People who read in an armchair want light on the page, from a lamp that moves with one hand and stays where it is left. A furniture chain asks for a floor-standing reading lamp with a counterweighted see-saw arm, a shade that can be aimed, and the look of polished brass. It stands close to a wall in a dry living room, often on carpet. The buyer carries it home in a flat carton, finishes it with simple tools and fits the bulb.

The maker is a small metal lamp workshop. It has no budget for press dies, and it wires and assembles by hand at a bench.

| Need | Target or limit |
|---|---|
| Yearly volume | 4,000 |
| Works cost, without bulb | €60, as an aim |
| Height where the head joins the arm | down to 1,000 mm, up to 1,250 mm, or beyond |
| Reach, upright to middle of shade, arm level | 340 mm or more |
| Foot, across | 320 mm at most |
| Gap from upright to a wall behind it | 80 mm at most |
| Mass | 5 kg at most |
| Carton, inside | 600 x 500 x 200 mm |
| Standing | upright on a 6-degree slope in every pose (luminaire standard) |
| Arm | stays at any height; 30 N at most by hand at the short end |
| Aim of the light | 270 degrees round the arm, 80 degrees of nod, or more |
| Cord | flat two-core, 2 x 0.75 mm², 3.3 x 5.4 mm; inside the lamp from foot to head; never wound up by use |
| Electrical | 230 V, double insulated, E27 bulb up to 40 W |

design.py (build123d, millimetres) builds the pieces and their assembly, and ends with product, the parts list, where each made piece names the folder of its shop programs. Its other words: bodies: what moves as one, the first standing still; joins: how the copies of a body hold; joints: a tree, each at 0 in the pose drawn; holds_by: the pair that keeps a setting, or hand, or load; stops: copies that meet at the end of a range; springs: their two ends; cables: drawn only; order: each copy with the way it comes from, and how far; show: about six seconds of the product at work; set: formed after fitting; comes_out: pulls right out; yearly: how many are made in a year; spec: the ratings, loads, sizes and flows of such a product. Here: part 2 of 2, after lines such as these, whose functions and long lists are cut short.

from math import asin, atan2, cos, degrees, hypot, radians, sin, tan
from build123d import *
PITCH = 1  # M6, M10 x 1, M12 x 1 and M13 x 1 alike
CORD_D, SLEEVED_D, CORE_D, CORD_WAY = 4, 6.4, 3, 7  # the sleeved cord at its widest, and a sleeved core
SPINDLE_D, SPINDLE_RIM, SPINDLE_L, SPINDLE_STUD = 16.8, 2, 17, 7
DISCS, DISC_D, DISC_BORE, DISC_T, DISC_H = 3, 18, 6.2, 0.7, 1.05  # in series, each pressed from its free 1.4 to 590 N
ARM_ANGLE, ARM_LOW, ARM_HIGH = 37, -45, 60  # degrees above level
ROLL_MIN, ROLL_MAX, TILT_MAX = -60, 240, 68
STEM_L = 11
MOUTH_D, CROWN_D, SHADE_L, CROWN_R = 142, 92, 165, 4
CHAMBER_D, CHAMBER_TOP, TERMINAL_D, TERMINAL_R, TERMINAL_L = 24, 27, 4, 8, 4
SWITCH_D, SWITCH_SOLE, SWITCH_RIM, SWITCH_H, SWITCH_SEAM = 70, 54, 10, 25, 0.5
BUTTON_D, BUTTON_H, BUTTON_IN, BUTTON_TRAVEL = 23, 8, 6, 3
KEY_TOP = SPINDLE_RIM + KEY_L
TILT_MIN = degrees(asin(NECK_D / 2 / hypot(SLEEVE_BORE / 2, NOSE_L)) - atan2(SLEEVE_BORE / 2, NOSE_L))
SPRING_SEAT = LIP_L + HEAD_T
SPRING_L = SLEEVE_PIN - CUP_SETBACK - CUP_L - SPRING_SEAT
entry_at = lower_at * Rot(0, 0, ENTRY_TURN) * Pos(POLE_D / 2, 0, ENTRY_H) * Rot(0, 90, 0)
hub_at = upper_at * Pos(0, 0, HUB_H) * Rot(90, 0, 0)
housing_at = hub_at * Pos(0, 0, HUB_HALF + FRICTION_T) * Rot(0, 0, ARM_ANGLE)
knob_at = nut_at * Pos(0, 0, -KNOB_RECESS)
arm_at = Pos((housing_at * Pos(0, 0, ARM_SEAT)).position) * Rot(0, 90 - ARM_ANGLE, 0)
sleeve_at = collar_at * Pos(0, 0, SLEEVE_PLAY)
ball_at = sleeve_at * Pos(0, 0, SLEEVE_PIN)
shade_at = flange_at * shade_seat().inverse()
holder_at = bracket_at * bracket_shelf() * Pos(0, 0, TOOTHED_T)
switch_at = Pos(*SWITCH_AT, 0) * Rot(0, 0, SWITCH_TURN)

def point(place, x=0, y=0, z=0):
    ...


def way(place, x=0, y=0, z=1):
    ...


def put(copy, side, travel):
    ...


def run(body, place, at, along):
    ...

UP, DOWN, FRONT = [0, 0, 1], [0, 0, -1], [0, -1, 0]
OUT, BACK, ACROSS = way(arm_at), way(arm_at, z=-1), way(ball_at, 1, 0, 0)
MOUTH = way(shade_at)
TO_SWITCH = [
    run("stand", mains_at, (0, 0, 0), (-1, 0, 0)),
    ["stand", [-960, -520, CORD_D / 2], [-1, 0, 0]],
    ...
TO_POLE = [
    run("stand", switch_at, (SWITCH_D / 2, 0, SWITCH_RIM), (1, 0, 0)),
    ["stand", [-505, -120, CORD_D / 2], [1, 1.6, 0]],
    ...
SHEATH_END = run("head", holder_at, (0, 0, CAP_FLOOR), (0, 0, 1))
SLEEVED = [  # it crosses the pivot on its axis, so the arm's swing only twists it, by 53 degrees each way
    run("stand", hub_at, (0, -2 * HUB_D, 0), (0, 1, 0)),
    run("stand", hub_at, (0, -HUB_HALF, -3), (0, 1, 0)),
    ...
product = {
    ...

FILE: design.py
    "joints": [
        {"name": "knob", "type": "screw", "on": "stand", "moves": "knob", "at": point(knob_at), "axis": FRONT, "pitch": PITCH, "range": [0, 360 * (SPINDLE_L - KEY_TOP - DISCS * DISC_H) / PITCH], "comes_out": True},
        {"name": "lift", "type": "hinge", "on": "stand", "moves": "arm", "at": point(housing_at), "axis": FRONT,
         "range": [ARM_LOW - ARM_ANGLE, ARM_HIGH - ARM_ANGLE], "holds_by": ["Friction washer-1", "Arm housing-1"]},
        {"name": "roll", "type": "hinge", "on": "arm", "moves": "sleeve", "at": point(sleeve_at), "axis": OUT,
         "range": [ROLL_MIN, ROLL_MAX], "holds_by": ["Swivel spigot-1", "Swivel sleeve-1"]},
        {"name": "tilt", "type": "hinge", "on": "sleeve", "moves": "head", "at": point(ball_at), "axis": way(ball_at, -1, 0, 0),
         "range": [TILT_MIN, TILT_MAX], "holds_by": ["Ball cup-1", "Ball stem-1"]},
        {"name": "switch", "type": "slide", "on": "stand", "moves": "button", "at": point(switch_at, z=SWITCH_H), "axis": DOWN,
         "range": [0, BUTTON_TRAVEL], "holds_by": ["Foot switch-1", "Switch button-1"]},  # its own spring returns the button
    ],
    "stops": [
        *[{"joint": "lift", "at": end - ARM_ANGLE, "between": ["Stop pin-1", "Pole housing-1"]} for end in (ARM_LOW, ARM_HIGH)],
        *[{"joint": "roll", "at": end, "between": ["Swivel sleeve-1", "Swivel collar-1"]} for end in (ROLL_MIN, ROLL_MAX)],
        *[{"joint": "tilt", "at": end, "between": ["Ball stem-1", "Swivel sleeve-1"]} for end in (TILT_MIN, TILT_MAX)],
    ],
    "springs": [{"copy": "Swivel spring-1", "from": ["arm", point(sleeve_at, z=SPRING_SEAT)], "to": ["sleeve", point(sleeve_at, z=SPRING_SEAT + SPRING_L)]}],
    "cables": [  # class II, so no earth: sheath and holder are the second insulation, and a Europlug has no fuse
        *[{"d": CORD_D, "finish": "black plastic", "through": route} for route in (  # flat H03VVH2-F 2 x 0.75, 3.3 x 5.4, drawn round
            TO_SWITCH, [*TO_POLE, *SLEEVED])],
        {"d": SLEEVED_D, "finish": "white silicone", "through": SLEEVED},  # a glass-braid sleeve against chafing and the bulb's heat, drawn as a cable
        *[{"d": CORE_D, "finish": colour, "through": [  # live to the centre contact, neutral to the side contact, each in a 180 C silicone sleeve
            SHEATH_END, run("head", holder_at, (0, side * TERMINAL_R, CHAMBER_TOP - TERMINAL_L), (0, 0, 1))]}
          for colour, side in (("brown silicone", -1), ("blue silicone", 1))],
    ],
    "order": [  # the cord is strung through pole, open axle, arm and head before the spindle shuts the hub
        {"group": "lower pole", "steps": [{"put": ["Lower tube-1"]}, put("Foot collar-1", DOWN, 50), put("Pole socket-1", UP, 20)]},
        {"group": "middle pole", "steps": [{"put": ["Middle tube-1"]}, put("Coupler-1", DOWN, 20), put("Pole socket-2", UP, 20)]},
        {"group": "upper pole", "steps": [{"put": ["Upper tube-1"]}, put("Pole housing-1", UP, 200), put("Coupler-2", DOWN, 20), put("Top cap-1", UP, 10)]},
        {"group": "arm", "steps": [
            {"put": ["Arm housing-1"]}, put("Stop pin-1", OUT, 8), put("Front arm-1", OUT, 10), put("Tail-1", BACK, 10), put("Swivel collar-1", OUT, 10),
            put("Swivel sleeve-1", OUT, 5), put("Swivel spigot-1", OUT, 50), put("Swivel spring-1", OUT, 30), put("Ball cup-1", OUT, 15),
            put("Ball stem-1", OUT, 15), put("Hinge pin-1", ACROSS, 6), put("Hinge pin-2", way(ball_at, -1, 0, 0), 6)]},
        {"group": "knob", "steps": [{"put": ["Knob-1"]}, put("Lock nut-1", way(hub_at, z=-1), 15)]},
        {"group": "holder", "steps": [
            {"put": ["Bracket-1"]}, put("Nipple-1", MOUTH, 15), put("Toothed washer-2", MOUTH, 10), put("Holder cap-1", MOUTH, 10),
            put("Lock screw-1", way(holder_at, 1, 0, 0), 6), put("Nipple nut-1", way(shade_at, z=-1), 10), put("Cord grip-1", way(shade_at, z=-1), 8)]},
        {"put": ["@upper pole"]},
        put("Hub bushing-1", FRONT, 40),
        put("Friction washer-1", FRONT, 35),
        put("@arm", FRONT, 35),
        put("Shade-1", OUT, 15),
        *[{"put": [copy], "path": [way(arm_at, z=STEM_L), way(shade_at, z=SHADE_L)]} for copy in ("@holder", "Toothed washer-1", "Stem nut-1")],
        {"put": ["Lampholder-1", "Centre contact-1", "Side contact-1"], "from": MOUTH, "travel": SHADE_L},  # after the nut, which a socket spanner can then reach
        put("Spindle-1", FRONT, 12),
        put("Nylon washer-1", FRONT, 18),
        put("Pressure washer-1", FRONT, 18),
        *[put(f"Disc spring-{k + 1}", FRONT, 15) for k in range(DISCS)],
        put("@knob", FRONT, 18),
        put("End weight-1", BACK, 15),
        put("@middle pole", DOWN, 20),
        put("@lower pole", DOWN, 20),
        put("Cord bushing-1", way(entry_at), 6),
        {"put": ["Foot switch-1", "Switch button-1"], "from": UP, "travel": 40},
        put("Mains plug-1", UP, 20),
        put("Base-1", DOWN, 5),
        put("Floor pad-1", DOWN, 5),
        put("Base screw-1", DOWN, 20),  # last, with the base turned so that its wide side lies under the head
        put("Bulb-1", MOUTH, 110),
    ],
    "show": [
        {"move": {"switch": BUTTON_TRAVEL}, "seconds": 0.3},
        {"light": True, "move": {"switch": 0}, "seconds": 0.4},
        {"move": {"roll": 90}, "seconds": 1},
        {"move": {"tilt": 46}, "seconds": 0.8},
        {"move": {"knob": 90}, "seconds": 0.4},
        {"move": {"lift": -55, "tilt": -9}, "seconds": 1.6},
        {"move": {"lift": -15, "tilt": 31}, "seconds": 1.2},
        {"move": {"knob": 0}, "seconds": 0.4},
    ],
    "spec": {"size": [None, None, 1440], "grams": 4000, "volts": 230, "watts": 40, "ip": 20},  # 40 W is the most that may be fitted
}
